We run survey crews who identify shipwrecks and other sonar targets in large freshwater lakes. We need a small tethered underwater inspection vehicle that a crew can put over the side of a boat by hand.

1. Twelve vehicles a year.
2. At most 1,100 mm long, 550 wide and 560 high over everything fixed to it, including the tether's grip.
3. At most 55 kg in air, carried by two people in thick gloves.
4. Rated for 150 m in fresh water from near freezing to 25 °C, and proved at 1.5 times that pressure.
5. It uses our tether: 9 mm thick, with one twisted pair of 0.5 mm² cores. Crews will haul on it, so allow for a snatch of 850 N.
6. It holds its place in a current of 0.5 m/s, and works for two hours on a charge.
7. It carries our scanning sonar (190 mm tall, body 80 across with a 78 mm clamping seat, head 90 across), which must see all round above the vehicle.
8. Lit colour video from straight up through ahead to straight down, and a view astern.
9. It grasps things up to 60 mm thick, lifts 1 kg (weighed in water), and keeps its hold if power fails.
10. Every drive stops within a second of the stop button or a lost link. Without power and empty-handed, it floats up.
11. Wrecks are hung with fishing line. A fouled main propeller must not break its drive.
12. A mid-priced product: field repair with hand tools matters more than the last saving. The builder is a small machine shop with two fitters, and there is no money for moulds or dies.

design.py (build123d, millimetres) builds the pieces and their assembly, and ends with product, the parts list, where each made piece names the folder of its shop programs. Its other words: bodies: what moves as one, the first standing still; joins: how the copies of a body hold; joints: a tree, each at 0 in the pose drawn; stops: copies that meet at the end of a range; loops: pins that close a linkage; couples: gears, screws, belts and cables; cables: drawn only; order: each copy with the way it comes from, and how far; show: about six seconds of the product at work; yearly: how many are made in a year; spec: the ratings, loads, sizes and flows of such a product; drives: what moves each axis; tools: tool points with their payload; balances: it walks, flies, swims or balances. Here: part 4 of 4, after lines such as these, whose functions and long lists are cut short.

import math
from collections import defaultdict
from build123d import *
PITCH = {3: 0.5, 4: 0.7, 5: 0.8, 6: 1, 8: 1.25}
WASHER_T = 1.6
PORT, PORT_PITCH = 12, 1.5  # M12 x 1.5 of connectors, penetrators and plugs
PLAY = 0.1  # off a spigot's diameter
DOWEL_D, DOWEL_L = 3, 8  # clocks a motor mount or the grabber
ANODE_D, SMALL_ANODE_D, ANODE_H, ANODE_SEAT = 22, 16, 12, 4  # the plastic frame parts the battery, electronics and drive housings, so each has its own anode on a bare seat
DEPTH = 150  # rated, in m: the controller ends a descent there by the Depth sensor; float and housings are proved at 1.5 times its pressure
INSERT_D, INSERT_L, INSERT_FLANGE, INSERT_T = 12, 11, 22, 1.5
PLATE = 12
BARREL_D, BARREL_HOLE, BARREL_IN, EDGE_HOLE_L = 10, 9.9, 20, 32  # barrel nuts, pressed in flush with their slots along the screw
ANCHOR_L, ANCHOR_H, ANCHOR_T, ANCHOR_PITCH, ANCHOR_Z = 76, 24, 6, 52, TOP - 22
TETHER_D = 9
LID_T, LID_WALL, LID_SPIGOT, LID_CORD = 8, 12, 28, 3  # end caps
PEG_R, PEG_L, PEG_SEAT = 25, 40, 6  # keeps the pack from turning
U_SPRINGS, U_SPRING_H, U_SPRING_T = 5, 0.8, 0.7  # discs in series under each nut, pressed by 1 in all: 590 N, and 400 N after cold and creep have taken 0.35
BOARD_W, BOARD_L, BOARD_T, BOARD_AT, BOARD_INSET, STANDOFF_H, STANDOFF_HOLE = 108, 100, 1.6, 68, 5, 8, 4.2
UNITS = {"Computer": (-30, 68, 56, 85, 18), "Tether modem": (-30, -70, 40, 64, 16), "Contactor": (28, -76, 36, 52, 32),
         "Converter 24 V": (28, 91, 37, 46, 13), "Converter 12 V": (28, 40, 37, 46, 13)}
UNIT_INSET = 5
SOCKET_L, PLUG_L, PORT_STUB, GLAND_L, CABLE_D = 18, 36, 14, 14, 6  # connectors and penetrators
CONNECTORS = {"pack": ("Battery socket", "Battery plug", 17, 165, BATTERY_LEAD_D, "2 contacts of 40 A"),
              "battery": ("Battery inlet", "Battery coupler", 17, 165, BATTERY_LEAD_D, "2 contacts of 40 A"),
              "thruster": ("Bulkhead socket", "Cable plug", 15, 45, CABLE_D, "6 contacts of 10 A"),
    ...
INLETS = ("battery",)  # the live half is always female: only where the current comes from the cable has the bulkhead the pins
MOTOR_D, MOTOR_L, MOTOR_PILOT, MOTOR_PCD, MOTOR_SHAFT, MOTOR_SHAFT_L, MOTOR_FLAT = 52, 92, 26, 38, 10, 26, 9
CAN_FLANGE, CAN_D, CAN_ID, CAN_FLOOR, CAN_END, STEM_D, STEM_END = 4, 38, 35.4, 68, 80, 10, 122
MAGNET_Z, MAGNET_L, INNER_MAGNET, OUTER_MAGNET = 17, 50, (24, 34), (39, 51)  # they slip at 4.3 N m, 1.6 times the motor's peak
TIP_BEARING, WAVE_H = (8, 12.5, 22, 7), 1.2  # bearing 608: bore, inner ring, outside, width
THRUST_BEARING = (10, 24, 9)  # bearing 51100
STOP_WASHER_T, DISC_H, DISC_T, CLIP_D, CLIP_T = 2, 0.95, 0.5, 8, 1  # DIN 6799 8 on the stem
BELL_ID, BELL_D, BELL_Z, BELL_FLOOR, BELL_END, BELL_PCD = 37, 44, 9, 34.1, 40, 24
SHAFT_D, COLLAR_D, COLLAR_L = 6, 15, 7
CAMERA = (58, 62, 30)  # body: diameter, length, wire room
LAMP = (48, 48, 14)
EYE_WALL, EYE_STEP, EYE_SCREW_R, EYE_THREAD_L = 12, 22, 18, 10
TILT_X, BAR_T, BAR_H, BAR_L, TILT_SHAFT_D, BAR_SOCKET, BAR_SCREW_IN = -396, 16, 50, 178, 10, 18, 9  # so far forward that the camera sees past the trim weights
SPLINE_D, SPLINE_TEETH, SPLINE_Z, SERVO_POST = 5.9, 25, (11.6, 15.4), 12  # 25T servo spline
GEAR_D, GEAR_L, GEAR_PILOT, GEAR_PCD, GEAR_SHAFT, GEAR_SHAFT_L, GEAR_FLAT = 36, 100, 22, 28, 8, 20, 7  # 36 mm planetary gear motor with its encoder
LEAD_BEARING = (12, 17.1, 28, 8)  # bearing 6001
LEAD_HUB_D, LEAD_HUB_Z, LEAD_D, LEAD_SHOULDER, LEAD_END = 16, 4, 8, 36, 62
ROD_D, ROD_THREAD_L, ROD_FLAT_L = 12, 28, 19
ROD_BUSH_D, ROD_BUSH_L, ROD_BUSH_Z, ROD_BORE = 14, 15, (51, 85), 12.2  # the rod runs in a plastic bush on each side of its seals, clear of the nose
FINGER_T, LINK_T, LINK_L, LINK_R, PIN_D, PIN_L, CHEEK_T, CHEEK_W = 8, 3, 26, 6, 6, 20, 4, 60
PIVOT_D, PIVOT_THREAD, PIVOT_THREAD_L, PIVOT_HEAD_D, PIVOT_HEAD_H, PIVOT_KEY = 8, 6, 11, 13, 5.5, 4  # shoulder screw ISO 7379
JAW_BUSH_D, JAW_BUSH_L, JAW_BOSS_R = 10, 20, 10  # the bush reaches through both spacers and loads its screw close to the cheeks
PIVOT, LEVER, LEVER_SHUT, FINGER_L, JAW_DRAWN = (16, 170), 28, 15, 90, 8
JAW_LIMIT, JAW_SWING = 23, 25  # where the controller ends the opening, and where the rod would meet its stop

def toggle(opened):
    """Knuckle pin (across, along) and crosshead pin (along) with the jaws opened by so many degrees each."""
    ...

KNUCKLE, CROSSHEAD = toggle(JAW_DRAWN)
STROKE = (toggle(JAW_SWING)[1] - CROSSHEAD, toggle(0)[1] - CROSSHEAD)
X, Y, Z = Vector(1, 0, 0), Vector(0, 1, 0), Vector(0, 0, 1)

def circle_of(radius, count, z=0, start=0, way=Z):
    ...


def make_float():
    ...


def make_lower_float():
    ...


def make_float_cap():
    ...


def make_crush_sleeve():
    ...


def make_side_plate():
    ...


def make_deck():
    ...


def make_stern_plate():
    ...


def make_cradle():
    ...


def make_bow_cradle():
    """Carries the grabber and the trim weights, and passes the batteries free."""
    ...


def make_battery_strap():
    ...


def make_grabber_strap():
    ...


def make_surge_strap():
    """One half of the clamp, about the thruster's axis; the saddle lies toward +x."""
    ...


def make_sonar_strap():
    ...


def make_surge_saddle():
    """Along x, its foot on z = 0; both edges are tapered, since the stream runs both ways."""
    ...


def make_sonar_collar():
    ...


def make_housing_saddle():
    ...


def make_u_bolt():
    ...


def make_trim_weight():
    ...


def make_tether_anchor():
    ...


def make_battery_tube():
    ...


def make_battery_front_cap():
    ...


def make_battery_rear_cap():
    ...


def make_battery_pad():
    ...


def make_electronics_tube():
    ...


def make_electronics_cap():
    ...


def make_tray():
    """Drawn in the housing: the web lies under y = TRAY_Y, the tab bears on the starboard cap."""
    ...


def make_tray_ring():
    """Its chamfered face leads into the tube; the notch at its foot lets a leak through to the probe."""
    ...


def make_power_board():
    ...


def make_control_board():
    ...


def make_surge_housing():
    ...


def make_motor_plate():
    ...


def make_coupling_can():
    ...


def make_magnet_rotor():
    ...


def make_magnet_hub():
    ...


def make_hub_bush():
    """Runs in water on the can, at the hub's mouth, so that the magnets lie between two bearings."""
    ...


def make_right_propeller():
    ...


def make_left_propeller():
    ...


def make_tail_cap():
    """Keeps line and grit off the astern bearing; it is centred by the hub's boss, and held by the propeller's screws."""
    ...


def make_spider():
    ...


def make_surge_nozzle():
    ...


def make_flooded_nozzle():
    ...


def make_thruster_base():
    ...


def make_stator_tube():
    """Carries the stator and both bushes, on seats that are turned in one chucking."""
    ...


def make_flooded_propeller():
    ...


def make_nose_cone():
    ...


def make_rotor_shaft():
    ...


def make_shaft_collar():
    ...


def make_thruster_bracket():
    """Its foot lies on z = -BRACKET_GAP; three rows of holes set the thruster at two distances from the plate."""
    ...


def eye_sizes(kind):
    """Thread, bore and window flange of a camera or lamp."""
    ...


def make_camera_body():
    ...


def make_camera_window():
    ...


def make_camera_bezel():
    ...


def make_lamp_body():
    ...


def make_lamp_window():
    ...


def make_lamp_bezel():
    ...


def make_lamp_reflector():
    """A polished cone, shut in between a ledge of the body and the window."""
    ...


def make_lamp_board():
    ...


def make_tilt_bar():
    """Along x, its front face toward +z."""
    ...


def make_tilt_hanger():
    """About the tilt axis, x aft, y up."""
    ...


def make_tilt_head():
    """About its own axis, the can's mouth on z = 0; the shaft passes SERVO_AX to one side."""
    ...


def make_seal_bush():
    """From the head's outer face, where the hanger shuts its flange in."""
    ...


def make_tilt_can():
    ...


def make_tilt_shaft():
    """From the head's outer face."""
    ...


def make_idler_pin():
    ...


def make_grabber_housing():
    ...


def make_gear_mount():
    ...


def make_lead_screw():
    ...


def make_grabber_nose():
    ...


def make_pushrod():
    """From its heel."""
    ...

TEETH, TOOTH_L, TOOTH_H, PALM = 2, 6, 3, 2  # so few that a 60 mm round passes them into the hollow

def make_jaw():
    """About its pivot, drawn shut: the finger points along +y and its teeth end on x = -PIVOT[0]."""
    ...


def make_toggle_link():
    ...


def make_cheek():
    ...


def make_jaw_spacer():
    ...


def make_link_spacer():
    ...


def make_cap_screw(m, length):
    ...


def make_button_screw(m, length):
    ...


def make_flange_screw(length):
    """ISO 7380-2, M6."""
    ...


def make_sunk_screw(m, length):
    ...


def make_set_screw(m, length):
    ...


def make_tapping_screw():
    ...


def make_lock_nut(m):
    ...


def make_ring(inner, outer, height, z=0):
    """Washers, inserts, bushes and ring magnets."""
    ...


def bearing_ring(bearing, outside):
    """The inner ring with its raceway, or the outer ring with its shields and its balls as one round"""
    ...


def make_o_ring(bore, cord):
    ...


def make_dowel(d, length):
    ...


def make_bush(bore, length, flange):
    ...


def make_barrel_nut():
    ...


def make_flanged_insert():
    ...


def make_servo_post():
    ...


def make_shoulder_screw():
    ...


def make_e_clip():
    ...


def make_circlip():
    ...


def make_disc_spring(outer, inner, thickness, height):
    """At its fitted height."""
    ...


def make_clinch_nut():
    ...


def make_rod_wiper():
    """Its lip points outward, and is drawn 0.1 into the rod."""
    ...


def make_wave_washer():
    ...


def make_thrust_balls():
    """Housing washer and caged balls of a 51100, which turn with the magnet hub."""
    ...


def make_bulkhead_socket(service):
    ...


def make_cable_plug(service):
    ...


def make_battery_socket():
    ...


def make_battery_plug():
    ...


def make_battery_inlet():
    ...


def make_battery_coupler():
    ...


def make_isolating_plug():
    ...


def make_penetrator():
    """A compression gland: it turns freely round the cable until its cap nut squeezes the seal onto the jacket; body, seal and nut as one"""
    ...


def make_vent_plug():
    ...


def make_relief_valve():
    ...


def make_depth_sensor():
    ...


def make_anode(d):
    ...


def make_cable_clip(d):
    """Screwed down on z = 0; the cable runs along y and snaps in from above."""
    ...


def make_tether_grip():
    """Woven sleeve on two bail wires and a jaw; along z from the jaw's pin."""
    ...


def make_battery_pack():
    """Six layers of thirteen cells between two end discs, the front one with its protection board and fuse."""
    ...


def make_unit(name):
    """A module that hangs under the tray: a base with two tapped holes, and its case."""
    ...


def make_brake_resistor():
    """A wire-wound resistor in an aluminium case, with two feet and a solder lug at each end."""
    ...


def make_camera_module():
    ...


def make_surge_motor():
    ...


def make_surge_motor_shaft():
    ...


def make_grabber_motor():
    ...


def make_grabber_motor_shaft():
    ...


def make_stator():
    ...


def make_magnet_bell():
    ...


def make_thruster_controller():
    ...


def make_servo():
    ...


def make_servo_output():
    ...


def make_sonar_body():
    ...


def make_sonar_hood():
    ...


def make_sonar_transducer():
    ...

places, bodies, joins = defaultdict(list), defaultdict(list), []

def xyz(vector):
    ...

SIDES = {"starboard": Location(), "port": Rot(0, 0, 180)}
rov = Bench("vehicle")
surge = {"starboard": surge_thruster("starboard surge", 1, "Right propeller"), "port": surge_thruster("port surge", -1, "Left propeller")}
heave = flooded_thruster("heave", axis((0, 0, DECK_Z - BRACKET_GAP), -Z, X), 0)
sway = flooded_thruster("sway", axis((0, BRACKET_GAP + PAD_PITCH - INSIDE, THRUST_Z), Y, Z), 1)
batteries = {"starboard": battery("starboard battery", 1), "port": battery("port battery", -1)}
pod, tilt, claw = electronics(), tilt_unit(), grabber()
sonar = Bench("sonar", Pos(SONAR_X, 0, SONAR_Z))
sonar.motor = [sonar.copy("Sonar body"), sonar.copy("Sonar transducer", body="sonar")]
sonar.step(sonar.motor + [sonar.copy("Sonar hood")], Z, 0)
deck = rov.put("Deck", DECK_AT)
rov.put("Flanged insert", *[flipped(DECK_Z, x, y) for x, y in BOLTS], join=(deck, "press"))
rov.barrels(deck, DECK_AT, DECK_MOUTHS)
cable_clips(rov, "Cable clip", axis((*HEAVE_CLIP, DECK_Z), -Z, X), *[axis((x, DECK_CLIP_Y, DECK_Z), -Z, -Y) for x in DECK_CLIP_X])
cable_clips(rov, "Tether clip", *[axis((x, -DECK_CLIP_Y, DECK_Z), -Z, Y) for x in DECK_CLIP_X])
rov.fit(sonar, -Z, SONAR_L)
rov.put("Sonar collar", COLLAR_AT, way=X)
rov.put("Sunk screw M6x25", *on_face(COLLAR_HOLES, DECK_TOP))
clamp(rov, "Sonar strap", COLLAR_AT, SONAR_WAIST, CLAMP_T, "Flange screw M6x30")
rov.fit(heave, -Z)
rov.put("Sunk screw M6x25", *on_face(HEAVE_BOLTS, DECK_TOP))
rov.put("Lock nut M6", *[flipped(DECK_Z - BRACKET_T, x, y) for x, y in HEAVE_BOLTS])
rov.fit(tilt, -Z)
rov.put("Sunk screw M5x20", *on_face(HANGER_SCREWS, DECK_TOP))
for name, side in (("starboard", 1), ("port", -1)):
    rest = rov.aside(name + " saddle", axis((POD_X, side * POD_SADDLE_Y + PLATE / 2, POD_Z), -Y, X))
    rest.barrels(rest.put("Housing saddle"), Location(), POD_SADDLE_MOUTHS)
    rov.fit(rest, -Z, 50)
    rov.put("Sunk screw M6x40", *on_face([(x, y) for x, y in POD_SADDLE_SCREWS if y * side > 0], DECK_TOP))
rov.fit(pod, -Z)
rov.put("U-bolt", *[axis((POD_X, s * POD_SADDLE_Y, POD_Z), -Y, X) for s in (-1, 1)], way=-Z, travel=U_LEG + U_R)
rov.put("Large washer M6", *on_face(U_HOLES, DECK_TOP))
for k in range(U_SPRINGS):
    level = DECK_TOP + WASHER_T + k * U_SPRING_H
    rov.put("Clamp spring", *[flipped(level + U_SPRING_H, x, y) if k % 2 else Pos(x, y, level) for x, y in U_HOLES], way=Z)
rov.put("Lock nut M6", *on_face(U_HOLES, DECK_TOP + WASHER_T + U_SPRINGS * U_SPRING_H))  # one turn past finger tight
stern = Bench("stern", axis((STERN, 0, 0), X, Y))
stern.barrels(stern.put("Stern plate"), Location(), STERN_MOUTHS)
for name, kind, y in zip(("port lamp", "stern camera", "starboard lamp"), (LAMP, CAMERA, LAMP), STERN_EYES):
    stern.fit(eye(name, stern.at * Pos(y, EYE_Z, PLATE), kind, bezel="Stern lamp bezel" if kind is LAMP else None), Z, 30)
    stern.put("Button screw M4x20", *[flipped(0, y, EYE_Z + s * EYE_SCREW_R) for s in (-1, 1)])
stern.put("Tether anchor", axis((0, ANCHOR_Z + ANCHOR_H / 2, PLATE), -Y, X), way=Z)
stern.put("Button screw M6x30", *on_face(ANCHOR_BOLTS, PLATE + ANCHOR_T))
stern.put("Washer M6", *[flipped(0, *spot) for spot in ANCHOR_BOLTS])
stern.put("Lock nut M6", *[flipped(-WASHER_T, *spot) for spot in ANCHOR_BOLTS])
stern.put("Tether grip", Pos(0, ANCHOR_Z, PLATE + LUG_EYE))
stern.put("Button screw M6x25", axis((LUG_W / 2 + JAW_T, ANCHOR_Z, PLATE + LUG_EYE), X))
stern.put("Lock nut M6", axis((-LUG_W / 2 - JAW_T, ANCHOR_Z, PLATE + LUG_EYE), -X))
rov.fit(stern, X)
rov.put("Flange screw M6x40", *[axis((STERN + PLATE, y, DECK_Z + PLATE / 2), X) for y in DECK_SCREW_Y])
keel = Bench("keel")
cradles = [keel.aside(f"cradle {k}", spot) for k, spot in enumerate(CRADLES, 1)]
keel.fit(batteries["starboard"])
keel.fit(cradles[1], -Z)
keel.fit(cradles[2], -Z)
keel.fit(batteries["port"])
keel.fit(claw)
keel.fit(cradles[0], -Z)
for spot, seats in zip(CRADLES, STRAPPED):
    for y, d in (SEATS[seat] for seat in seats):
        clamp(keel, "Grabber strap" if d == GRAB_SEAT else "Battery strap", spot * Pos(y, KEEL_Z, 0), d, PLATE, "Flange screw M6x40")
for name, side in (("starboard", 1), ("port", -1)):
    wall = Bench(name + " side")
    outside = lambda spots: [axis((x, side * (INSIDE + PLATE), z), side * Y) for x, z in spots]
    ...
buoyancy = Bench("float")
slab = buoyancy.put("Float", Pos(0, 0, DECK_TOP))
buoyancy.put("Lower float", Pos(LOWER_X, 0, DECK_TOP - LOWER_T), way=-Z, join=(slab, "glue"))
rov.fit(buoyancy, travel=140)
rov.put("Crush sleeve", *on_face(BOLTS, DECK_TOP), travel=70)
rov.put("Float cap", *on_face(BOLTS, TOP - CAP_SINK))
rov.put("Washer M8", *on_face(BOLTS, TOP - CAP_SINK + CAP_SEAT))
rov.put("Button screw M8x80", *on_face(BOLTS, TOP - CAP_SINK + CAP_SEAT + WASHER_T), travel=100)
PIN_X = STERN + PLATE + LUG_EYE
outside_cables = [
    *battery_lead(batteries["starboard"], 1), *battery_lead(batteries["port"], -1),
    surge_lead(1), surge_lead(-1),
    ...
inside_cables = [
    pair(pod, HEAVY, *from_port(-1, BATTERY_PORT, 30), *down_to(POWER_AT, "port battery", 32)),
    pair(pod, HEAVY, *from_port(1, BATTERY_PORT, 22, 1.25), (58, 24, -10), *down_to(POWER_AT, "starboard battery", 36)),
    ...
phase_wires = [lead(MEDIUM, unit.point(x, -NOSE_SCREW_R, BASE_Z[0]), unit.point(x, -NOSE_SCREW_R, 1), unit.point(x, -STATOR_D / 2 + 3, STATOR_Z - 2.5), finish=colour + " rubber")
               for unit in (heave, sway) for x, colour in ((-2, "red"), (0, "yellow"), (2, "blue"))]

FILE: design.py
# Rails. 48 V 42 A: two 13S packs, each with its protection board and 30 A fuse (battery leads, 8 mm: a male Battery plug in the pack's female Battery socket, and a female
#     Battery coupler on the housing's male Battery inlet). Each feeds the Power board through an ideal diode, so that neither charges the other and the pins of an open inlet are dead. A pack is charged through its own socket.
#   48 V drive, 36 A and 55 A at the peak: by 6 mm2 wire through the Contactor to a 15 A fuse and a plug for each thruster (6 mm leads; 16 A at the peak, on two contacts for each pole, and the speed command on a fifth).
#     Precharge: the controller fills this rail through 22 ohm (0.15 s) and closes the Contactor only when it reads the rail within 4 V of the packs; if it doesn't get there in 0.5 s, it gives up.
#     Braking: the packs take no current back, so a chopper on the Power board, fed by this rail itself, puts the Brake resistor (2.2 ohm, 26 A, "brake" plug, 10 A fuse) across it from 56.5 V down to 55.3 V.
#   48 V service, 3.5 A: through a 5 A fuse and the Isolating plug to the two converters: 24 V 5 A (Control board) and 12 V 2 A (Computer, Tether modem).
#   24 V drive, 3 A: through the relay on the Control board to the grabber's bridge, the sonar and the servo's regulator (6.5 V 2 A). 3.3 V: a regulator on the Control board.
# Drivers. Surge motors: the driver and Hall sensors in each motor, 10 A; it cuts the current back when hot. Heave and sway: the Thruster controller in each nose, 8 A, by its three phase wires.
#   Grabber motor: H-bridge on the Control board and encoder, "grabber" plug. It shuts at 1 A (0.9 N m) until the encoder stands still, and that count is its zero when the jaws are empty.
#     It breaks away with 2 A (1.8 N m, against 0.7 that the thread takes at most) for one turn, opens on at 1 A, and slows to a halt at JAW_LIMIT, a quarter turn short of the rod's stop.
#   Servo: 6.5 V and pulse, "tilt" plug. Sonar: 24 V and RS-485 with a TVS array, "sonar" plug. Three lamps: 12 W each, from a dimmed 0.7 A constant-current driver each on the Control board.
#   Two cameras: 12 V and video from the Computer. Depth sensor: I2C, "depth" plug. Leak probe: two bare wire ends low in the housing, "leak" plug.
# Service. The port cap's leads part at in-line plugs behind it, so that the tray draws out with the starboard cap; they are drawn in one length
#   A battery's front cap and pack draw out forward while its tube stays strapped in; with its two straps off, the whole housing slides out aft.
# Stop. The coils of the Contactor and of the relay hang on a transistor that the controller holds on only while the pilot's signal arrives by the tether and the Tether modem:
#   the pilot's stop button or a cut tether drops all seven drives, and leaves cameras and lamps on. The Isolating plug is the main switch: pulled, it kills both converters and with them all else.
#   After each stop the controller reads the drive rail back: if it hasn't fallen by a fifth in 3 s, the Contactor has welded; the pilot is told, the speed commands stay at zero, and it won't arm again.
cables = outside_cables + sum(inside_cables, []) + phase_wires


def copies(name, piece):
    return [place * piece for place in places[name]]


if __name__ == "__main__":
    assembly = Compound(children=[
        *copies("Float", make_float()),  # Float
        *copies("Lower float", make_lower_float()),  # Lower float
        *copies("Float cap", make_float_cap()),  # Float cap
        *copies("Crush sleeve", make_crush_sleeve()),  # Crush sleeve
        *copies("Side plate", make_side_plate()),  # Side plate
        *copies("Deck", make_deck()),  # Deck
        *copies("Stern plate", make_stern_plate()),  # Stern plate
        *copies("Cradle", make_cradle()),  # Cradle
        *copies("Bow cradle", make_bow_cradle()),  # Bow cradle
        *copies("Battery strap", make_battery_strap()),  # Battery strap
        *copies("Grabber strap", make_grabber_strap()),  # Grabber strap
        *copies("Housing saddle", make_housing_saddle()),  # Housing saddle
        *copies("Surge saddle", make_surge_saddle()),  # Surge saddle
        *copies("Surge strap", make_surge_strap()),  # Surge strap
        *copies("Sonar collar", make_sonar_collar()),  # Sonar collar
        *copies("Sonar strap", make_sonar_strap()),  # Sonar strap
        *copies("U-bolt", make_u_bolt()),  # U-bolt
        *copies("Trim weight", make_trim_weight()),  # Trim weight
        *copies("Tether anchor", make_tether_anchor()),  # Tether anchor
        *copies("Battery tube", make_battery_tube()),  # Battery tube
        *copies("Battery front cap", make_battery_front_cap()),  # Battery front cap
        *copies("Battery rear cap", make_battery_rear_cap()),  # Battery rear cap
        *copies("Battery pad", make_battery_pad()),  # Battery pad
        *copies("Electronics tube", make_electronics_tube()),  # Electronics tube
        *copies("Electronics cap", make_electronics_cap()),  # Electronics cap
        *copies("Tray", make_tray()),  # Tray
        *copies("Tray ring", make_tray_ring()),  # Tray ring
        *copies("Power board", make_power_board()),  # Power board
        *copies("Control board", make_control_board()),  # Control board
        *copies("Surge housing", make_surge_housing()),  # Surge housing
        *copies("Motor plate", make_motor_plate()),  # Motor plate
        *copies("Coupling can", make_coupling_can()),  # Coupling can
        *copies("Magnet rotor", make_magnet_rotor()),  # Magnet rotor
        *copies("Magnet hub", make_magnet_hub()),  # Magnet hub
        *copies("Hub bush", make_hub_bush()),  # Hub bush
        *copies("Right propeller", make_right_propeller()),  # Right propeller
        *copies("Left propeller", make_left_propeller()),  # Left propeller
        *copies("Tail cap", make_tail_cap()),  # Tail cap
        *copies("Spider", make_spider()),  # Spider
        *copies("Surge nozzle", make_surge_nozzle()),  # Surge nozzle
        *copies("Flooded nozzle", make_flooded_nozzle()),  # Flooded nozzle
        *copies("Thruster base", make_thruster_base()),  # Thruster base
        *copies("Stator tube", make_stator_tube()),  # Stator tube
        *copies("Flooded propeller", make_flooded_propeller()),  # Flooded propeller
        *copies("Nose cone", make_nose_cone()),  # Nose cone
        *copies("Rotor shaft", make_rotor_shaft()),  # Rotor shaft
        *copies("Shaft collar", make_shaft_collar()),  # Shaft collar
        *copies("Thruster bracket", make_thruster_bracket()),  # Thruster bracket
        *copies("Camera body", make_camera_body()),  # Camera body
        *copies("Camera window", make_camera_window()),  # Camera window
        *copies("Camera bezel", make_camera_bezel()),  # Camera bezel
        *copies("Lamp body", make_lamp_body()),  # Lamp body
        *copies("Lamp window", make_lamp_window()),  # Lamp window
        *copies("Lamp bezel", make_lamp_bezel()),  # Lamp bezel
        *copies("Stern lamp bezel", make_lamp_bezel()),  # Stern lamp bezel
        *copies("Lamp board", make_lamp_board()),  # Lamp board
        *copies("Lamp reflector", make_lamp_reflector()),  # Lamp reflector
        *copies("Tilt bar", make_tilt_bar()),  # Tilt bar
        *copies("Tilt hanger", make_tilt_hanger()),  # Tilt hanger
        *copies("Tilt head", make_tilt_head()),  # Tilt head
        *copies("Seal bush", make_seal_bush()),  # Seal bush
        *copies("Tilt can", make_tilt_can()),  # Tilt can
        *copies("Tilt shaft", make_tilt_shaft()),  # Tilt shaft
        *copies("Idler pin", make_idler_pin()),  # Idler pin
        *copies("Grabber housing", make_grabber_housing()),  # Grabber housing
        *copies("Gear mount", make_gear_mount()),  # Gear mount
        *copies("Lead screw", make_lead_screw()),  # Lead screw
        *copies("Grabber nose", make_grabber_nose()),  # Grabber nose
        *copies("Pushrod", make_pushrod()),  # Pushrod
        *copies("Jaw", make_jaw()),  # Jaw
        *copies("Toggle link", make_toggle_link()),  # Toggle link
        *copies("Cheek", make_cheek()),  # Cheek
        *copies("Jaw spacer", make_jaw_spacer()),  # Jaw spacer
        *copies("Link spacer", make_link_spacer()),  # Link spacer
        *copies("Cap screw M3x8", make_cap_screw(3, 8)),  # Cap screw M3x8
        *copies("Cap screw M3x12", make_cap_screw(3, 12)),  # Cap screw M3x12
        *copies("Cap screw M3x30", make_cap_screw(3, 30)),  # Cap screw M3x30
        *copies("Cap screw M4x10", make_cap_screw(4, 10)),  # Cap screw M4x10
        *copies("Cap screw M4x12", make_cap_screw(4, 12)),  # Cap screw M4x12
        *copies("Cap screw M4x16", make_cap_screw(4, 16)),  # Cap screw M4x16
        *copies("Cap screw M4x25", make_cap_screw(4, 25)),  # Cap screw M4x25
        *copies("Cap screw M5x16", make_cap_screw(5, 16)),  # Cap screw M5x16
        *copies("Cap screw M5x20", make_cap_screw(5, 20)),  # Cap screw M5x20
        *copies("Cap screw M5x30", make_cap_screw(5, 30)),  # Cap screw M5x30
        *copies("Cap screw M5x40", make_cap_screw(5, 40)),  # Cap screw M5x40
        *copies("Cap screw M6x65", make_cap_screw(6, 65)),  # Cap screw M6x65
        *copies("Button screw M3x6", make_button_screw(3, 6)),  # Button screw M3x6
        *copies("Button screw M3x8", make_button_screw(3, 8)),  # Button screw M3x8
        *copies("Button screw M3x10", make_button_screw(3, 10)),  # Button screw M3x10
        *copies("Button screw M4x8", make_button_screw(4, 8)),  # Button screw M4x8
        *copies("Button screw M4x10", make_button_screw(4, 10)),  # Button screw M4x10
        *copies("Button screw M4x20", make_button_screw(4, 20)),  # Button screw M4x20
        *copies("Button screw M6x25", make_button_screw(6, 25)),  # Button screw M6x25
        *copies("Button screw M6x30", make_button_screw(6, 30)),  # Button screw M6x30
        *copies("Button screw M8x80", make_button_screw(8, 80)),  # Button screw M8x80
        *copies("Flange screw M6x25", make_flange_screw(25)),  # Flange screw M6x25
        *copies("Flange screw M6x30", make_flange_screw(30)),  # Flange screw M6x30
        *copies("Flange screw M6x40", make_flange_screw(40)),  # Flange screw M6x40
        *copies("Sunk screw M3x8", make_sunk_screw(3, 8)),  # Sunk screw M3x8
        *copies("Sunk screw M4x12", make_sunk_screw(4, 12)),  # Sunk screw M4x12
        *copies("Sunk screw M4x16", make_sunk_screw(4, 16)),  # Sunk screw M4x16
        *copies("Sunk screw M5x20", make_sunk_screw(5, 20)),  # Sunk screw M5x20
        *copies("Sunk screw M6x25", make_sunk_screw(6, 25)),  # Sunk screw M6x25
        *copies("Sunk screw M6x40", make_sunk_screw(6, 40)),  # Sunk screw M6x40
        *copies("Set screw M3x4", make_set_screw(3, 4)),  # Set screw M3x4
        *copies("Set screw M4x5", make_set_screw(4, 5)),  # Set screw M4x5
        *copies("Set screw M5x8", make_set_screw(5, 8)),  # Set screw M5x8
        *copies("O-ring 10x1.5", make_o_ring(10, 1.5)),  # O-ring 10x1.5
        *copies("O-ring 12x2", make_o_ring(12, 2)),  # O-ring 12x2
        *copies("O-ring 15x1.5", make_o_ring(15, 1.5)),  # O-ring 15x1.5
        *copies("O-ring 32x2", make_o_ring(32, 2)),  # O-ring 32x2
        *copies("O-ring 38x2", make_o_ring(38, 2)),  # O-ring 38x2
        *copies("O-ring 42x2", make_o_ring(42, 2)),  # O-ring 42x2
        *copies("O-ring 54.5x2", make_o_ring(54.5, 2)),  # O-ring 54.5x2
        *copies("O-ring 56x2", make_o_ring(56, 2)),  # O-ring 56x2
        *copies("O-ring 89x3", make_o_ring(89, 3)),  # O-ring 89x3
        *copies("O-ring 149x3", make_o_ring(149, 3)),  # O-ring 149x3
        *copies("Tapping screw", make_tapping_screw()),  # Tapping screw
        *copies("Lock nut M5", make_lock_nut(5)),  # Lock nut M5
        *copies("Lock nut M6", make_lock_nut(6)),  # Lock nut M6
        *copies("Washer M6", make_ring(6.4, 12, WASHER_T)),  # Washer M6
        *copies("Large washer M6", make_ring(6.4, 18, WASHER_T)),  # Large washer M6
        *copies("Washer M8", make_ring(8.4, 16, WASHER_T)),  # Washer M8
        *copies("Stop washer", make_ring(STEM_D + PLAY, 20, STOP_WASHER_T)),  # Stop washer
        *copies("Dowel 3x8", make_dowel(DOWEL_D, DOWEL_L)),  # Dowel 3x8
        *copies("Dowel 6x20", make_dowel(PIN_D, PIN_L)),  # Dowel 6x20
        *copies("Dowel 6x40", make_dowel(PIN_D, PEG_L)),  # Dowel 6x40
        *copies("E-clip", make_e_clip()),  # E-clip
        *copies("Insert M3", make_ring(3, 4, 6, -6)),  # Insert M3
        *copies("Insert M4", make_ring(4, 5, 8, -8)),  # Insert M4
        *copies("Standoff", make_ring(3, STANDOFF_HOLE, STANDOFF_H)),  # Standoff
        *copies("Clinch nut M3", make_clinch_nut()),  # Clinch nut M3
        *copies("Barrel nut", make_barrel_nut()),  # Barrel nut
        *copies("Flanged insert", make_flanged_insert()),  # Flanged insert
        *copies("Servo post", make_servo_post()),  # Servo post
        *copies("Shoulder screw", make_shoulder_screw()),  # Shoulder screw
        *copies("Circlip", make_circlip()),  # Circlip
        *copies("Disc spring", make_disc_spring(20, 10.2, DISC_T, DISC_H)),  # Disc spring
        *copies("Clamp spring", make_disc_spring(12.5, 6.2, U_SPRING_T, U_SPRING_H)),  # Clamp spring
        *copies("Wave washer", make_wave_washer()),  # Wave washer
        *copies("Bush 6x8x6", make_bush(SHAFT_D, 6, 12)),  # Bush 6x8x6
        *copies("Bush 8x10x20", make_ring(PIVOT_D, JAW_BUSH_D, JAW_BUSH_L)),  # Bush 8x10x20
        *copies("Bush 10x12x10", make_bush(TILT_SHAFT_D, 10, 18)),  # Bush 10x12x10
        *copies("Bush 10x12x15", make_bush(STEM_D, 15, 18)),  # Bush 10x12x15
        *copies("Bush 12x14x15", make_ring(ROD_D, ROD_BUSH_D, ROD_BUSH_L)),  # Bush 12x14x15
        *copies("Rod wiper", make_rod_wiper()),  # Rod wiper
        *copies("Tip bearing inner ring", bearing_ring(TIP_BEARING, False)),  # Tip bearing inner ring
        *copies("Tip bearing outer ring", bearing_ring(TIP_BEARING, True)),  # Tip bearing outer ring
        *copies("Screw bearing inner ring", bearing_ring(LEAD_BEARING, False)),  # Screw bearing inner ring
        *copies("Screw bearing outer ring", bearing_ring(LEAD_BEARING, True)),  # Screw bearing outer ring
        *copies("Thrust bearing shaft washer", make_ring(*THRUST_BEARING[:2], 2.5)),  # Thrust bearing shaft washer
        *copies("Thrust bearing balls", make_thrust_balls()),  # Thrust bearing balls
        *copies("Inner magnet ring", make_ring(*INNER_MAGNET, MAGNET_L)),  # Inner magnet ring
        *copies("Outer magnet ring", make_ring(*OUTER_MAGNET, MAGNET_L)),  # Outer magnet ring
        *copies("Surge motor", make_surge_motor()),  # Surge motor
        *copies("Surge motor shaft", make_surge_motor_shaft()),  # Surge motor shaft
        *copies("Stator", make_stator()),  # Stator
        *copies("Magnet bell", make_magnet_bell()),  # Magnet bell
        *copies("Thruster controller", make_thruster_controller()),  # Thruster controller
        *copies("Grabber motor", make_grabber_motor()),  # Grabber motor
        *copies("Grabber motor shaft", make_grabber_motor_shaft()),  # Grabber motor shaft
        *copies("Servo", make_servo()),  # Servo
        *copies("Servo output", make_servo_output()),  # Servo output
        *copies("Sonar body", make_sonar_body()),  # Sonar body
        *copies("Sonar hood", make_sonar_hood()),  # Sonar hood
        *copies("Sonar transducer", make_sonar_transducer()),  # Sonar transducer
        *copies("Camera module", make_camera_module()),  # Camera module
        *copies("Battery pack", make_battery_pack()),  # Battery pack
        *copies("Computer", make_unit("Computer")),  # Computer
        *copies("Tether modem", make_unit("Tether modem")),  # Tether modem
        *copies("Contactor", make_unit("Contactor")),  # Contactor
        *copies("Converter 24 V", make_unit("Converter 24 V")),  # Converter 24 V
        *copies("Converter 12 V", make_unit("Converter 12 V")),  # Converter 12 V
        *copies("Brake resistor", make_brake_resistor()),  # Brake resistor

        *copies("Bulkhead socket", make_bulkhead_socket("thruster")),  # Bulkhead socket
        *copies("Battery socket", make_battery_socket()),  # Battery socket
        *copies("Battery inlet", make_battery_inlet()),  # Battery inlet
        *copies("Lamp socket", make_bulkhead_socket("lamp")),  # Lamp socket
        *copies("Camera socket", make_bulkhead_socket("camera")),  # Camera socket
        *copies("Grabber socket", make_bulkhead_socket("grabber")),  # Grabber socket
        *copies("Servo socket", make_bulkhead_socket("servo")),  # Servo socket
        *copies("Sonar socket", make_bulkhead_socket("sonar")),  # Sonar socket
        *copies("Tether socket", make_bulkhead_socket("tether")),  # Tether socket
        *copies("Isolator socket", make_bulkhead_socket("isolator")),  # Isolator socket
        *copies("Cable plug", make_cable_plug("thruster")),  # Cable plug
        *copies("Battery plug", make_battery_plug()),  # Battery plug
        *copies("Battery coupler", make_battery_coupler()),  # Battery coupler
        *copies("Lamp plug", make_cable_plug("lamp")),  # Lamp plug
        *copies("Camera plug", make_cable_plug("camera")),  # Camera plug
        *copies("Grabber plug", make_cable_plug("grabber")),  # Grabber plug
        *copies("Servo plug", make_cable_plug("servo")),  # Servo plug
        *copies("Sonar plug", make_cable_plug("sonar")),  # Sonar plug
        *copies("Tether plug", make_cable_plug("tether")),  # Tether plug
        *copies("Isolating plug", make_isolating_plug()),  # Isolating plug
        *copies("Penetrator", make_penetrator()),  # Penetrator
        *copies("Vent plug", make_vent_plug()),  # Vent plug
        *copies("Relief valve", make_relief_valve()),  # Relief valve
        *copies("Depth sensor", make_depth_sensor()),  # Depth sensor
        *copies("Anode", make_anode(ANODE_D)),  # Anode
        *copies("Small anode", make_anode(SMALL_ANODE_D)),  # Small anode
        *copies("Cable clip", make_cable_clip(CABLE_D)),  # Cable clip
        *copies("Tether clip", make_cable_clip(TETHER_D)),  # Tether clip
        *copies("Tether grip", make_tether_grip()),  # Tether grip
    ])

ALU, SHEET_ALU, STAINLESS, ACETAL = "aluminium 6061-T6", "aluminium 5052-H32", "stainless steel 316", "acetal (POM)"
BEARING_PLASTIC = "acetal (POM) with PTFE"
BLACK, ANODISED, GREY, BRIGHT = "black plastic", "#1b1b1e anodised aluminium", "#8e9094 anodised aluminium", "stainless steel"
STANDARDS = {"Cap": "ISO4762", "Button": "ISO7380", "Sunk": "ISO10642", "Set": "ISO4026"}
THRUST_RACE = "thrust ball bearing 51100, 10 x 24 x 9, zirconia ceramic with a PEEK cage, runs in water"
SURGE_MOTOR = "brushless planetary gear motor 52 mm, 48 V 500 W, 4.3:1, 2200 rpm, 1.7 N m, with Hall sensors and a driver with thermal cut-back"
FLOODED_MOTOR = "flooded brushless outrunner motor 3620, stator and magnet bell, 48 V 380 W, 0.85 N m"
GRABBER_MOTOR = "brushed gear motor 36 x 100 with 27:1 planetary gearbox and Hall encoder, 24 V 1 A, 200 rpm, 0.9 N m, 1.8 N m at 2 A"
SERVO = "hobby servo standard 60 g, steel gears, 2 N m at 6.5 V 2 A"
SONAR = "sector scanning sonar with stepper motor and encoder, oil-filled head, 24 V 5 W, RS-485"


def thread(male, d, start, end, pitch=None):
    return {"male": male, "d": d, "pitch": pitch or PITCH[d], "from": xyz(start), "to": xyz(end)}


def port_thread(length):
    return thread(True, PORT, (0, 0, 0), (0, 0, -length), PORT_PITCH)


def bezel_thread(kind, male):
    start = kind[1] if male else 0
    return thread(male, eye_sizes(kind)[0], (0, 0, start - EYE_THREAD_L), (0, 0, start), 1)


def made(name, material, finish, **more):
    return {name: {"folder": name.lower().replace(" ", "_").replace("-", "_"), "material": material, "finish": finish, **more}}


def bought(title, material, finish, grams, *threads, **more):
    return {"bought": title, "material": material, "finish": finish, "grams": grams, **({"threads": list(threads)} if threads else {}), **more}


def fastener(title):
    return {"bought": title, "material": STAINLESS, "finish": BRIGHT}


def module(name, title, finish, grams):
    reach = UNITS[name][3] / 2 - UNIT_INSET
    return bought(title, "electronics", finish, grams, *[thread(False, 3, (0, y, 0), (0, y, 6)) for y in (-reach, reach)])


def hinge(name, bench, at=(0, 0, 0), way=Z, on="frame", **more):
    return {"name": name, "type": "hinge", "on": on, "moves": name, "at": xyz(bench.point(*at)), "axis": xyz(bench.way(way)), **more}


def drive(joint, bench, rated, peak, rpm):
    return {"joint": joint, "by": bench.motor, "rated": rated, "peak": peak, "speed": 6 * rpm}


THRUSTERS = [*surge.values(), heave, sway]
TURNS = [360 * end / PITCH[LEAD_D] for end in STROKE]
OPENED = 360 * (toggle(JAW_LIMIT)[1] - CROSSHEAD) / PITCH[LEAD_D]
AHEAD = {"starboard surge propeller": -1080, "port surge propeller": 1080}

product = {
    "name": "Tethered inspection ROV",
    "yearly": 12,
    "balances": True,  # it swims
    "pieces": {
        **made("Float", "foam", "#e3cf12 paint"),
        **made("Lower float", "foam", "#e3cf12 paint"),
        **made("Float cap", ACETAL, BLACK),
        **made("Crush sleeve", ACETAL, BLACK),
        **made("Side plate", "HDPE", BLACK),
        **made("Deck", "HDPE", BLACK),
        **made("Stern plate", ALU, ANODISED),
        **made("Cradle", "HDPE", BLACK),
        **made("Bow cradle", "HDPE", BLACK),
        **made("Battery strap", "HDPE", BLACK),
        **made("Grabber strap", "HDPE", BLACK),
        **made("Housing saddle", "HDPE", BLACK),
        **made("Surge saddle", ACETAL, BLACK),
        **made("Surge strap", SHEET_ALU, ANODISED),
        **made("Sonar collar", ACETAL, BLACK),
        **made("Sonar strap", ACETAL, BLACK),
        **made("U-bolt", STAINLESS, BRIGHT),
        **made("Trim weight", STAINLESS, BRIGHT),
        **made("Tether anchor", ALU, GREY),
        **made("Battery tube", ALU, ANODISED),
        **made("Battery front cap", ALU, ANODISED),
        **made("Battery rear cap", ALU, ANODISED),
        **made("Battery pad", "foam", "dark grey foam"),
        **made("Electronics tube", ALU, ANODISED),
        **made("Electronics cap", ALU, ANODISED),
        **made("Tray", SHEET_ALU, "aluminium"),
        **made("Tray ring", ACETAL, BLACK),
        **made("Power board", "FR4", "green"),
        **made("Control board", "FR4", "green"),
        **made("Surge housing", ALU, ANODISED),
        **made("Motor plate", ALU, "aluminium"),
        **made("Coupling can", "titanium grade 2", "grey steel"),
        **made("Magnet rotor", "stainless steel 430", BRIGHT),
        **made("Magnet hub", ALU, ANODISED),
        **made("Hub bush", ACETAL, BLACK),
        **made("Right propeller", STAINLESS, BRIGHT),
        **made("Left propeller", STAINLESS, BRIGHT),
        **made("Tail cap", ALU, ANODISED),
        **made("Spider", ALU, ANODISED),
        **made("Surge nozzle", "PA6", BLACK),
        **made("Flooded nozzle", "ASA", BLACK),
        **made("Thruster base", "ASA", BLACK),
        **made("Stator tube", ALU, ANODISED),
        **made("Flooded propeller", "ASA", BLACK),
        **made("Nose cone", "ASA", BLACK),
        **made("Rotor shaft", STAINLESS, BRIGHT),
        **made("Shaft collar", STAINLESS, BRIGHT),
        **made("Thruster bracket", SHEET_ALU, ANODISED),
        **made("Camera body", ALU, ANODISED, threads=[bezel_thread(CAMERA, True)]),
        **made("Camera window", "acrylic", "clear"),
        **made("Camera bezel", ALU, ANODISED, threads=[bezel_thread(CAMERA, False)]),
        **made("Lamp body", ALU, ANODISED, threads=[bezel_thread(LAMP, True)]),
        **made("Lamp window", "acrylic", "clear"),
        **made("Lamp bezel", ALU, ANODISED, threads=[bezel_thread(LAMP, False)]),
        **made("Stern lamp bezel", ALU, "#b3161b anodised aluminium", threads=[bezel_thread(LAMP, False)], folder="lamp_bezel"),
        **made("Lamp board", "FR4", "white"),
        **made("Lamp reflector", ALU, "aluminium"),
        **made("Tilt bar", ALU, ANODISED),
        **made("Tilt hanger", ALU, ANODISED),
        **made("Tilt head", ALU, ANODISED),
        **made("Seal bush", ACETAL, BLACK),
        **made("Tilt can", ALU, ANODISED),
        **made("Tilt shaft", STAINLESS, BRIGHT),
        **made("Idler pin", STAINLESS, BRIGHT),
        **made("Grabber housing", ALU, ANODISED),
        **made("Gear mount", ALU, "aluminium"),
        **made("Lead screw", "phosphor bronze", "bronze", threads=[thread(True, LEAD_D, (0, 0, LEAD_END), (0, 0, LEAD_SHOULDER + 2.65))]),
        **made("Grabber nose", ALU, ANODISED),
        **made("Pushrod", STAINLESS, BRIGHT, threads=[thread(False, LEAD_D, (0, 0, 0), (0, 0, ROD_THREAD_L))]),
        **made("Jaw", STAINLESS, BRIGHT),
        **made("Toggle link", "phosphor bronze", "bronze"),
        **made("Cheek", ALU, ANODISED),
        **made("Jaw spacer", ACETAL, BLACK),
        **made("Link spacer", ACETAL, BLACK),
        **{name: fastener(f"{STANDARDS[name.split()[0]]} {name.split()[-1]}") for name in places if " screw M" in name and name.split()[0] in STANDARDS},
        **{f"Flange screw M6x{length}": bought(f"flanged button head socket screw ISO 7380-2 M6x{length}, stainless A4", STAINLESS, BRIGHT, grams, thread(True, 6, (0, 0, -1), (0, 0, -length)))
           for length, grams in ((25, 6.8), (30, 7.7), (40, 9.5))},
        **{name: {"bought": "ORING " + name.split()[-1], "material": "rubber NBR", "finish": "black rubber"} for name in places if name.startswith("O-ring")},
        "Tapping screw": fastener("TAPPING 2.9x13"),
        "Lock nut M5": fastener("ISO7040 M5"),
        "Lock nut M6": fastener("ISO7040 M6"),
        "Washer M6": fastener("ISO7089 M6"),
        "Large washer M6": bought("large washer ISO 7093 M6, 6.4 x 18 x 1.6, stainless A4", STAINLESS, BRIGHT, 2.8),
        "Washer M8": fastener("ISO7089 M8"),
        "Stop washer": bought("ground spacer washer 10.1 x 20 x 2, from a set in steps of 0.05, stainless", STAINLESS, BRIGHT, 3.7),
        "Dowel 3x8": fastener("ISO2338 3x8"),
        "Dowel 6x20": fastener("ISO2338 6x20"),
        "Dowel 6x40": fastener("ISO2338 6x40"),
        "E-clip": fastener("DIN6799 8"),
        "Insert M3": {"bought": "INSERT M3x6"},
        "Insert M4": {"bought": "INSERT M4x8"},
        "Standoff": {"bought": "STANDOFF M3x8"},
        "Clinch nut M3": {"bought": "CLINCH M3"},
        "Barrel nut": bought("cross dowel barrel nut M6, 10 x 12, slotted, stainless A4", STAINLESS, BRIGHT, 5.6, thread(False, 6, (-BARREL_D / 2, 0, -PLATE / 2), (BARREL_D / 2, 0, -PLATE / 2))),
        "Flanged insert": bought("knurled flanged press-in insert M8 for plastics, stainless A4", STAINLESS, BRIGHT, 9, thread(False, 8, (0, 0, INSERT_T), (0, 0, -INSERT_L))),
        "Servo post": bought("brass pillar M3, 12 long, male and female", "brass", "brass", 2.5, thread(True, 3, (0, 0, -0.75), (0, 0, -6)), thread(False, 3, (0, 0, SERVO_POST), (0, 0, SERVO_POST - 7))),
        "Shoulder screw": bought("shoulder screw 8 x 30, M6, ISO 7379, stainless A4", STAINLESS, BRIGHT, 19, thread(True, PIVOT_THREAD, (0, 0, 0), (0, 0, -PIVOT_THREAD_L))),
        "Circlip": bought("shaft circlip DIN 471 12 x 1, groove 11.5 x 1.1", "spring steel", "blackened steel", 0.6, flexible=True),
        "Disc spring": bought("disc spring DIN 2093 C, 20 x 10.2 x 0.5, free height 1.15, stainless", "stainless spring steel 301", BRIGHT, 0.9, flexible=True),
        "Clamp spring": bought("disc spring DIN 2093 A, 12.5 x 6.2 x 0.7, free height 1, 660 N, stainless", "stainless spring steel 301", BRIGHT, 0.5, flexible=True),
        "Wave washer": bought("wave spring washer for bearing 608, 21.6 x 17.8 x 0.3, free height 2.2, 30 N at 1.2", "spring steel", "bright steel", 0.3, flexible=True),
        "Bush 6x8x6": bought("flanged plain bush 6 x 8 x 6, flange 12, plastic", BEARING_PLASTIC, "dark grey plastic", 0.3),
        "Bush 8x10x20": bought("plain sleeve bush 8 x 10 x 20, bronze", "phosphor bronze", "bronze", 5),
        "Bush 10x12x10": bought("flanged plain bush 10 x 12 x 10, flange 18, plastic", BEARING_PLASTIC, "dark grey plastic", 0.7),
        "Bush 10x12x15": bought("flanged plain bush 10 x 12 x 15, flange 18, plastic", BEARING_PLASTIC, "dark grey plastic", 1),
        "Bush 12x14x15": bought("plain sleeve bush 12 x 14 x 15, plastic", BEARING_PLASTIC, "dark grey plastic", 0.9),
        "Rod wiper": bought("press-in rod wiper 12 x 18 x 3.5/5", "rubber NBR", "black rubber", 0.6),
        "Tip bearing inner ring": {"bought": "BEARING 608"},
        "Tip bearing outer ring": {"bought": "BEARING 608"},
        "Screw bearing inner ring": {"bought": "BEARING 6001"},
        "Screw bearing outer ring": {"bought": "BEARING 6001"},
        "Thrust bearing shaft washer": bought(THRUST_RACE, "zirconia ceramic", "white", 5.7),
        "Thrust bearing balls": bought(THRUST_RACE, "zirconia ceramic", "white", 8.3),
        "Inner magnet ring": bought("ring magnet 34 x 24 x 50, 8 poles, inner half of a 4.3 N m coupling", "neodymium magnet", "nickel", 167),
        "Outer magnet ring": bought("steel back ring 51 x 39 x 50 with 8 potted magnet segments, outer half of a 4.3 N m coupling", "steel", BLACK, 283),
        "Surge motor": bought(SURGE_MOTOR, "steel and copper", "grey zinc steel", 850, *[thread(False, 4, hole.position, hole.position - 7.5 * Z) for hole in circle_of(MOTOR_PCD / 2, 4, 0, 45)]),
        "Surge motor shaft": bought(SURGE_MOTOR, "steel C45", "steel", 20),
        "Stator": bought(FLOODED_MOTOR, "electrical steel and copper, epoxy coated", "dark green paint", 115),
        "Magnet bell": bought(FLOODED_MOTOR, "stainless steel 316 and potted magnets", BRIGHT, 110, *[thread(False, 3, hole.position, hole.position - (BELL_END - BELL_FLOOR) * Z) for hole in circle_of(BELL_PCD / 2, 2, BELL_END)]),
        "Thruster controller": bought("sensorless speed controller 48 V 15 A, potted, 52 x 16", "epoxy and aluminium", BLACK, 60),
        "Grabber motor": bought(GRABBER_MOTOR, "steel and zinc", "steel", 382, *[thread(False, 3, hole.position, hole.position - 7.5 * Z) for hole in circle_of(GEAR_PCD / 2, 4, 0, 45)]),
        "Grabber motor shaft": bought(GRABBER_MOTOR, "steel C45", "steel", 11),
        "Servo": bought(SERVO, "pa6, glass-filled", BLACK, 58.8),
        "Servo output": bought(SERVO, "brass", "brass", 1.2),
        "Sonar body": bought(SONAR, ALU, GREY, 1400),
        "Sonar hood": bought(SONAR, "polyurethane", "#b80f16 plastic", 280),
        "Sonar transducer": bought(SONAR, "piezo ceramic", "brass", 120),
        "Camera module": bought("colour board camera 12 V 1.5 W with M12 lens, 66 x 40 degrees in air", "FR4 and glass", BLACK, 18),
        "Battery pack": bought("lithium-ion battery pack 13S6P 18650, 48 V 18 Ah, with protection board, thermistor and 30 A fuse", "cells in a PVC sleeve", "blue plastic", 3850),
        "Computer": module("Computer", "single-board computer with two video inputs, 12 V 6 W", "dark green paint", 70),
        "Tether modem": module("Tether modem", "power-line Ethernet modem, 12 V 3 W", "blue plastic", 35),
        "Contactor": module("Contactor", "sealed DC contactor 60 V 60 A, coil 24 V 3 W", BLACK, 130),
        "Converter 24 V": module("Converter 24 V", "DC-DC converter 48 V to 24 V, 150 W", "aluminium", 60),
        "Converter 12 V": module("Converter 12 V", "DC-DC converter 48 V to 12 V, 30 W", "aluminium", 60),
        "Brake resistor": bought("wire-wound resistor 2.2 ohm 50 W in an aluminium case, 1250 J in 5 s", "aluminium and ceramic", "gold", 32),
        **{socket: bought(f"wet-mate bulkhead connector M12 x 1.5, {'male' if service in INLETS else 'female'}, shell {shell}, key {angle}, {contacts}, with face seal, 30 bar",
                          STAINLESS, BRIGHT, 2 * shell + 2, port_thread(PORT_STUB)) for service, (socket, _, shell, angle, _, contacts) in CONNECTORS.items()},
        **{plug: bought(f"wet-mate cable plug with locking sleeve, {'female' if service in INLETS else 'male'}, shell {shell}, key {angle}, {contacts}", "rubber CR", "black rubber", shell - 3)
           for service, (_, plug, shell, angle, cable, contacts) in CONNECTORS.items() if cable},
        "Isolating plug": bought("wet-mate shorting plug with pull ring, shell {2}, key {3}, {5}".format(*CONNECTORS["isolator"]), "rubber CR", "red rubber", 14),
        "Penetrator": bought("compression cable gland M12 x 1.5 with face seal, for 6 mm cable, 30 bar", ALU, ANODISED, 7, port_thread(10)),
        "Vent plug": bought("vent plug M12 x 1.5 with face seal", STAINLESS, BRIGHT, 24, port_thread(LID_WALL)),
        "Relief valve": bought("pressure relief valve M12 x 1.5, 0.7 bar, with face seal", STAINLESS, BRIGHT, 28, port_thread(LID_WALL)),
        "Depth sensor": bought("depth and water temperature sensor 30 bar, I2C, M12 x 1.5, with face seal", STAINLESS, BRIGHT, 22, port_thread(LID_WALL)),
        "Anode": bought("magnesium button anode 22 x 12", "magnesium", "light grey steel", 7),
        "Small anode": bought("magnesium button anode 16 x 12", "magnesium", "light grey steel", 3),
        "Cable clip": bought("screw-on snap clip for 6 mm cable, nylon", "PA6", BLACK, 0.6),
        "Tether clip": bought("screw-on snap clip for 9 mm cable, nylon", "PA6", BLACK, 0.8),
        "Tether grip": bought("woven cable grip with shackle jaw, for 8 to 10 mm, 3 kN", STAINLESS, "light grey steel", 35),
    },
    "bodies": {name: bodies[name] for name in sorted(bodies, key=lambda name: name != "frame")},
    "joins": joins,
    "joints": [
        *[hinge(unit.name + " propeller", unit) for unit in THRUSTERS],
        hinge("sonar", sonar),
        hinge("tilt", tilt, way=-Z, range=[-90, 90]),  # the controller's limits
        hinge("lead screw", claw, way=-Z, range=TURNS),
        {"name": "pushrod", "type": "slide", "on": "frame", "moves": "pushrod", "at": xyz(claw.point(0, 0, CROSSHEAD)), "axis": xyz(claw.way(Z)), "range": list(STROKE)},
        *[hinge(f"{side} link {k}", claw, (0, 0, CROSSHEAD), s * Y, "pushrod") for side, s in zip(SIDES, (1, -1)) for k in (1, 2)],
        *[hinge(side + " jaw", claw, (s * PIVOT[0], 0, PIVOT[1]), s * Y) for side, s in zip(SIDES, (1, -1))],
    ],
    "loops": [{"between": [f"{side} link {k}", side + " jaw"], "at": xyz(claw.point(s * KNUCKLE[0], 0, KNUCKLE[1])), "axis": [0, 0, 1]} for side, s in zip(SIDES, (1, -1)) for k in (1, 2)],
    "couples": [{"follows": "pushrod", "drive": "lead screw", "ratio": PITCH[LEAD_D] / 360, "between": ["Pushrod-1", "Lead screw-1"]}],
    "stops": [{"joint": "pushrod", "at": STROKE[0], "between": ["Pushrod-1", "Lead screw-1"]}, {"joint": "pushrod", "at": STROKE[1], "between": ["Jaw-1", "Jaw-2"]}],
    "drives": [
        *[drive(unit.name + " propeller", unit, 1.7, 2.6, 2200) for unit in surge.values()],
        *[drive(unit.name + " propeller", unit, 0.85, 1.2, 3200) for unit in (heave, sway)],
        drive("sonar", sonar, 0.05, 0.1, 15),
        drive("tilt", tilt, 0.66, 2, 5),
        drive("lead screw", claw, 0.9, 1.8, 200),  # shuts at its rated torque; the peak is only for breaking away
    ],
    "tools": [{"on": "Jaw-1", "at": xyz(claw.point(PIVOT[0], 0, PIVOT[1] + FINGER_L - TEETH * TOOTH_L)), "payload_kg": 1}],
    "cables": cables,
    "order": rov.steps,
    "show": [
        {"light": True, "move": {"heave propeller": 1080, "sonar": 180, "tilt": -45}, "seconds": 1.2},
        {"move": AHEAD | {"sonar": 360, "tilt": 60, "lead screw": OPENED}, "seconds": 1.6},
        {"move": {"sway propeller": 1080, "sonar": 540, "tilt": -60}, "seconds": 1.2},
        {"move": {"lead screw": TURNS[1], "sonar": 720, "tilt": -30}, "seconds": 1.4},
        {"move": {"heave propeller": 0, "sonar": 900, "tilt": 0}, "seconds": 1},
    ],
    "spec": {
        "grams": 44700,
        "volts": 48, "ip": 68, "depth_m": DEPTH,
        "loads": [{"on": "Tether anchor-1", "newtons": 850, "way": [1, 0, 0], "at": [PIN_X, 0, ANCHOR_Z]}],  # snatched out by its tether at 2 g
        "work": [{"drive": "lead screw", "by": "motor", "out": "pushrod", "travel": STROKE[1] - STROKE[0], "newtons": 600, "rated": 900}],
    },
}
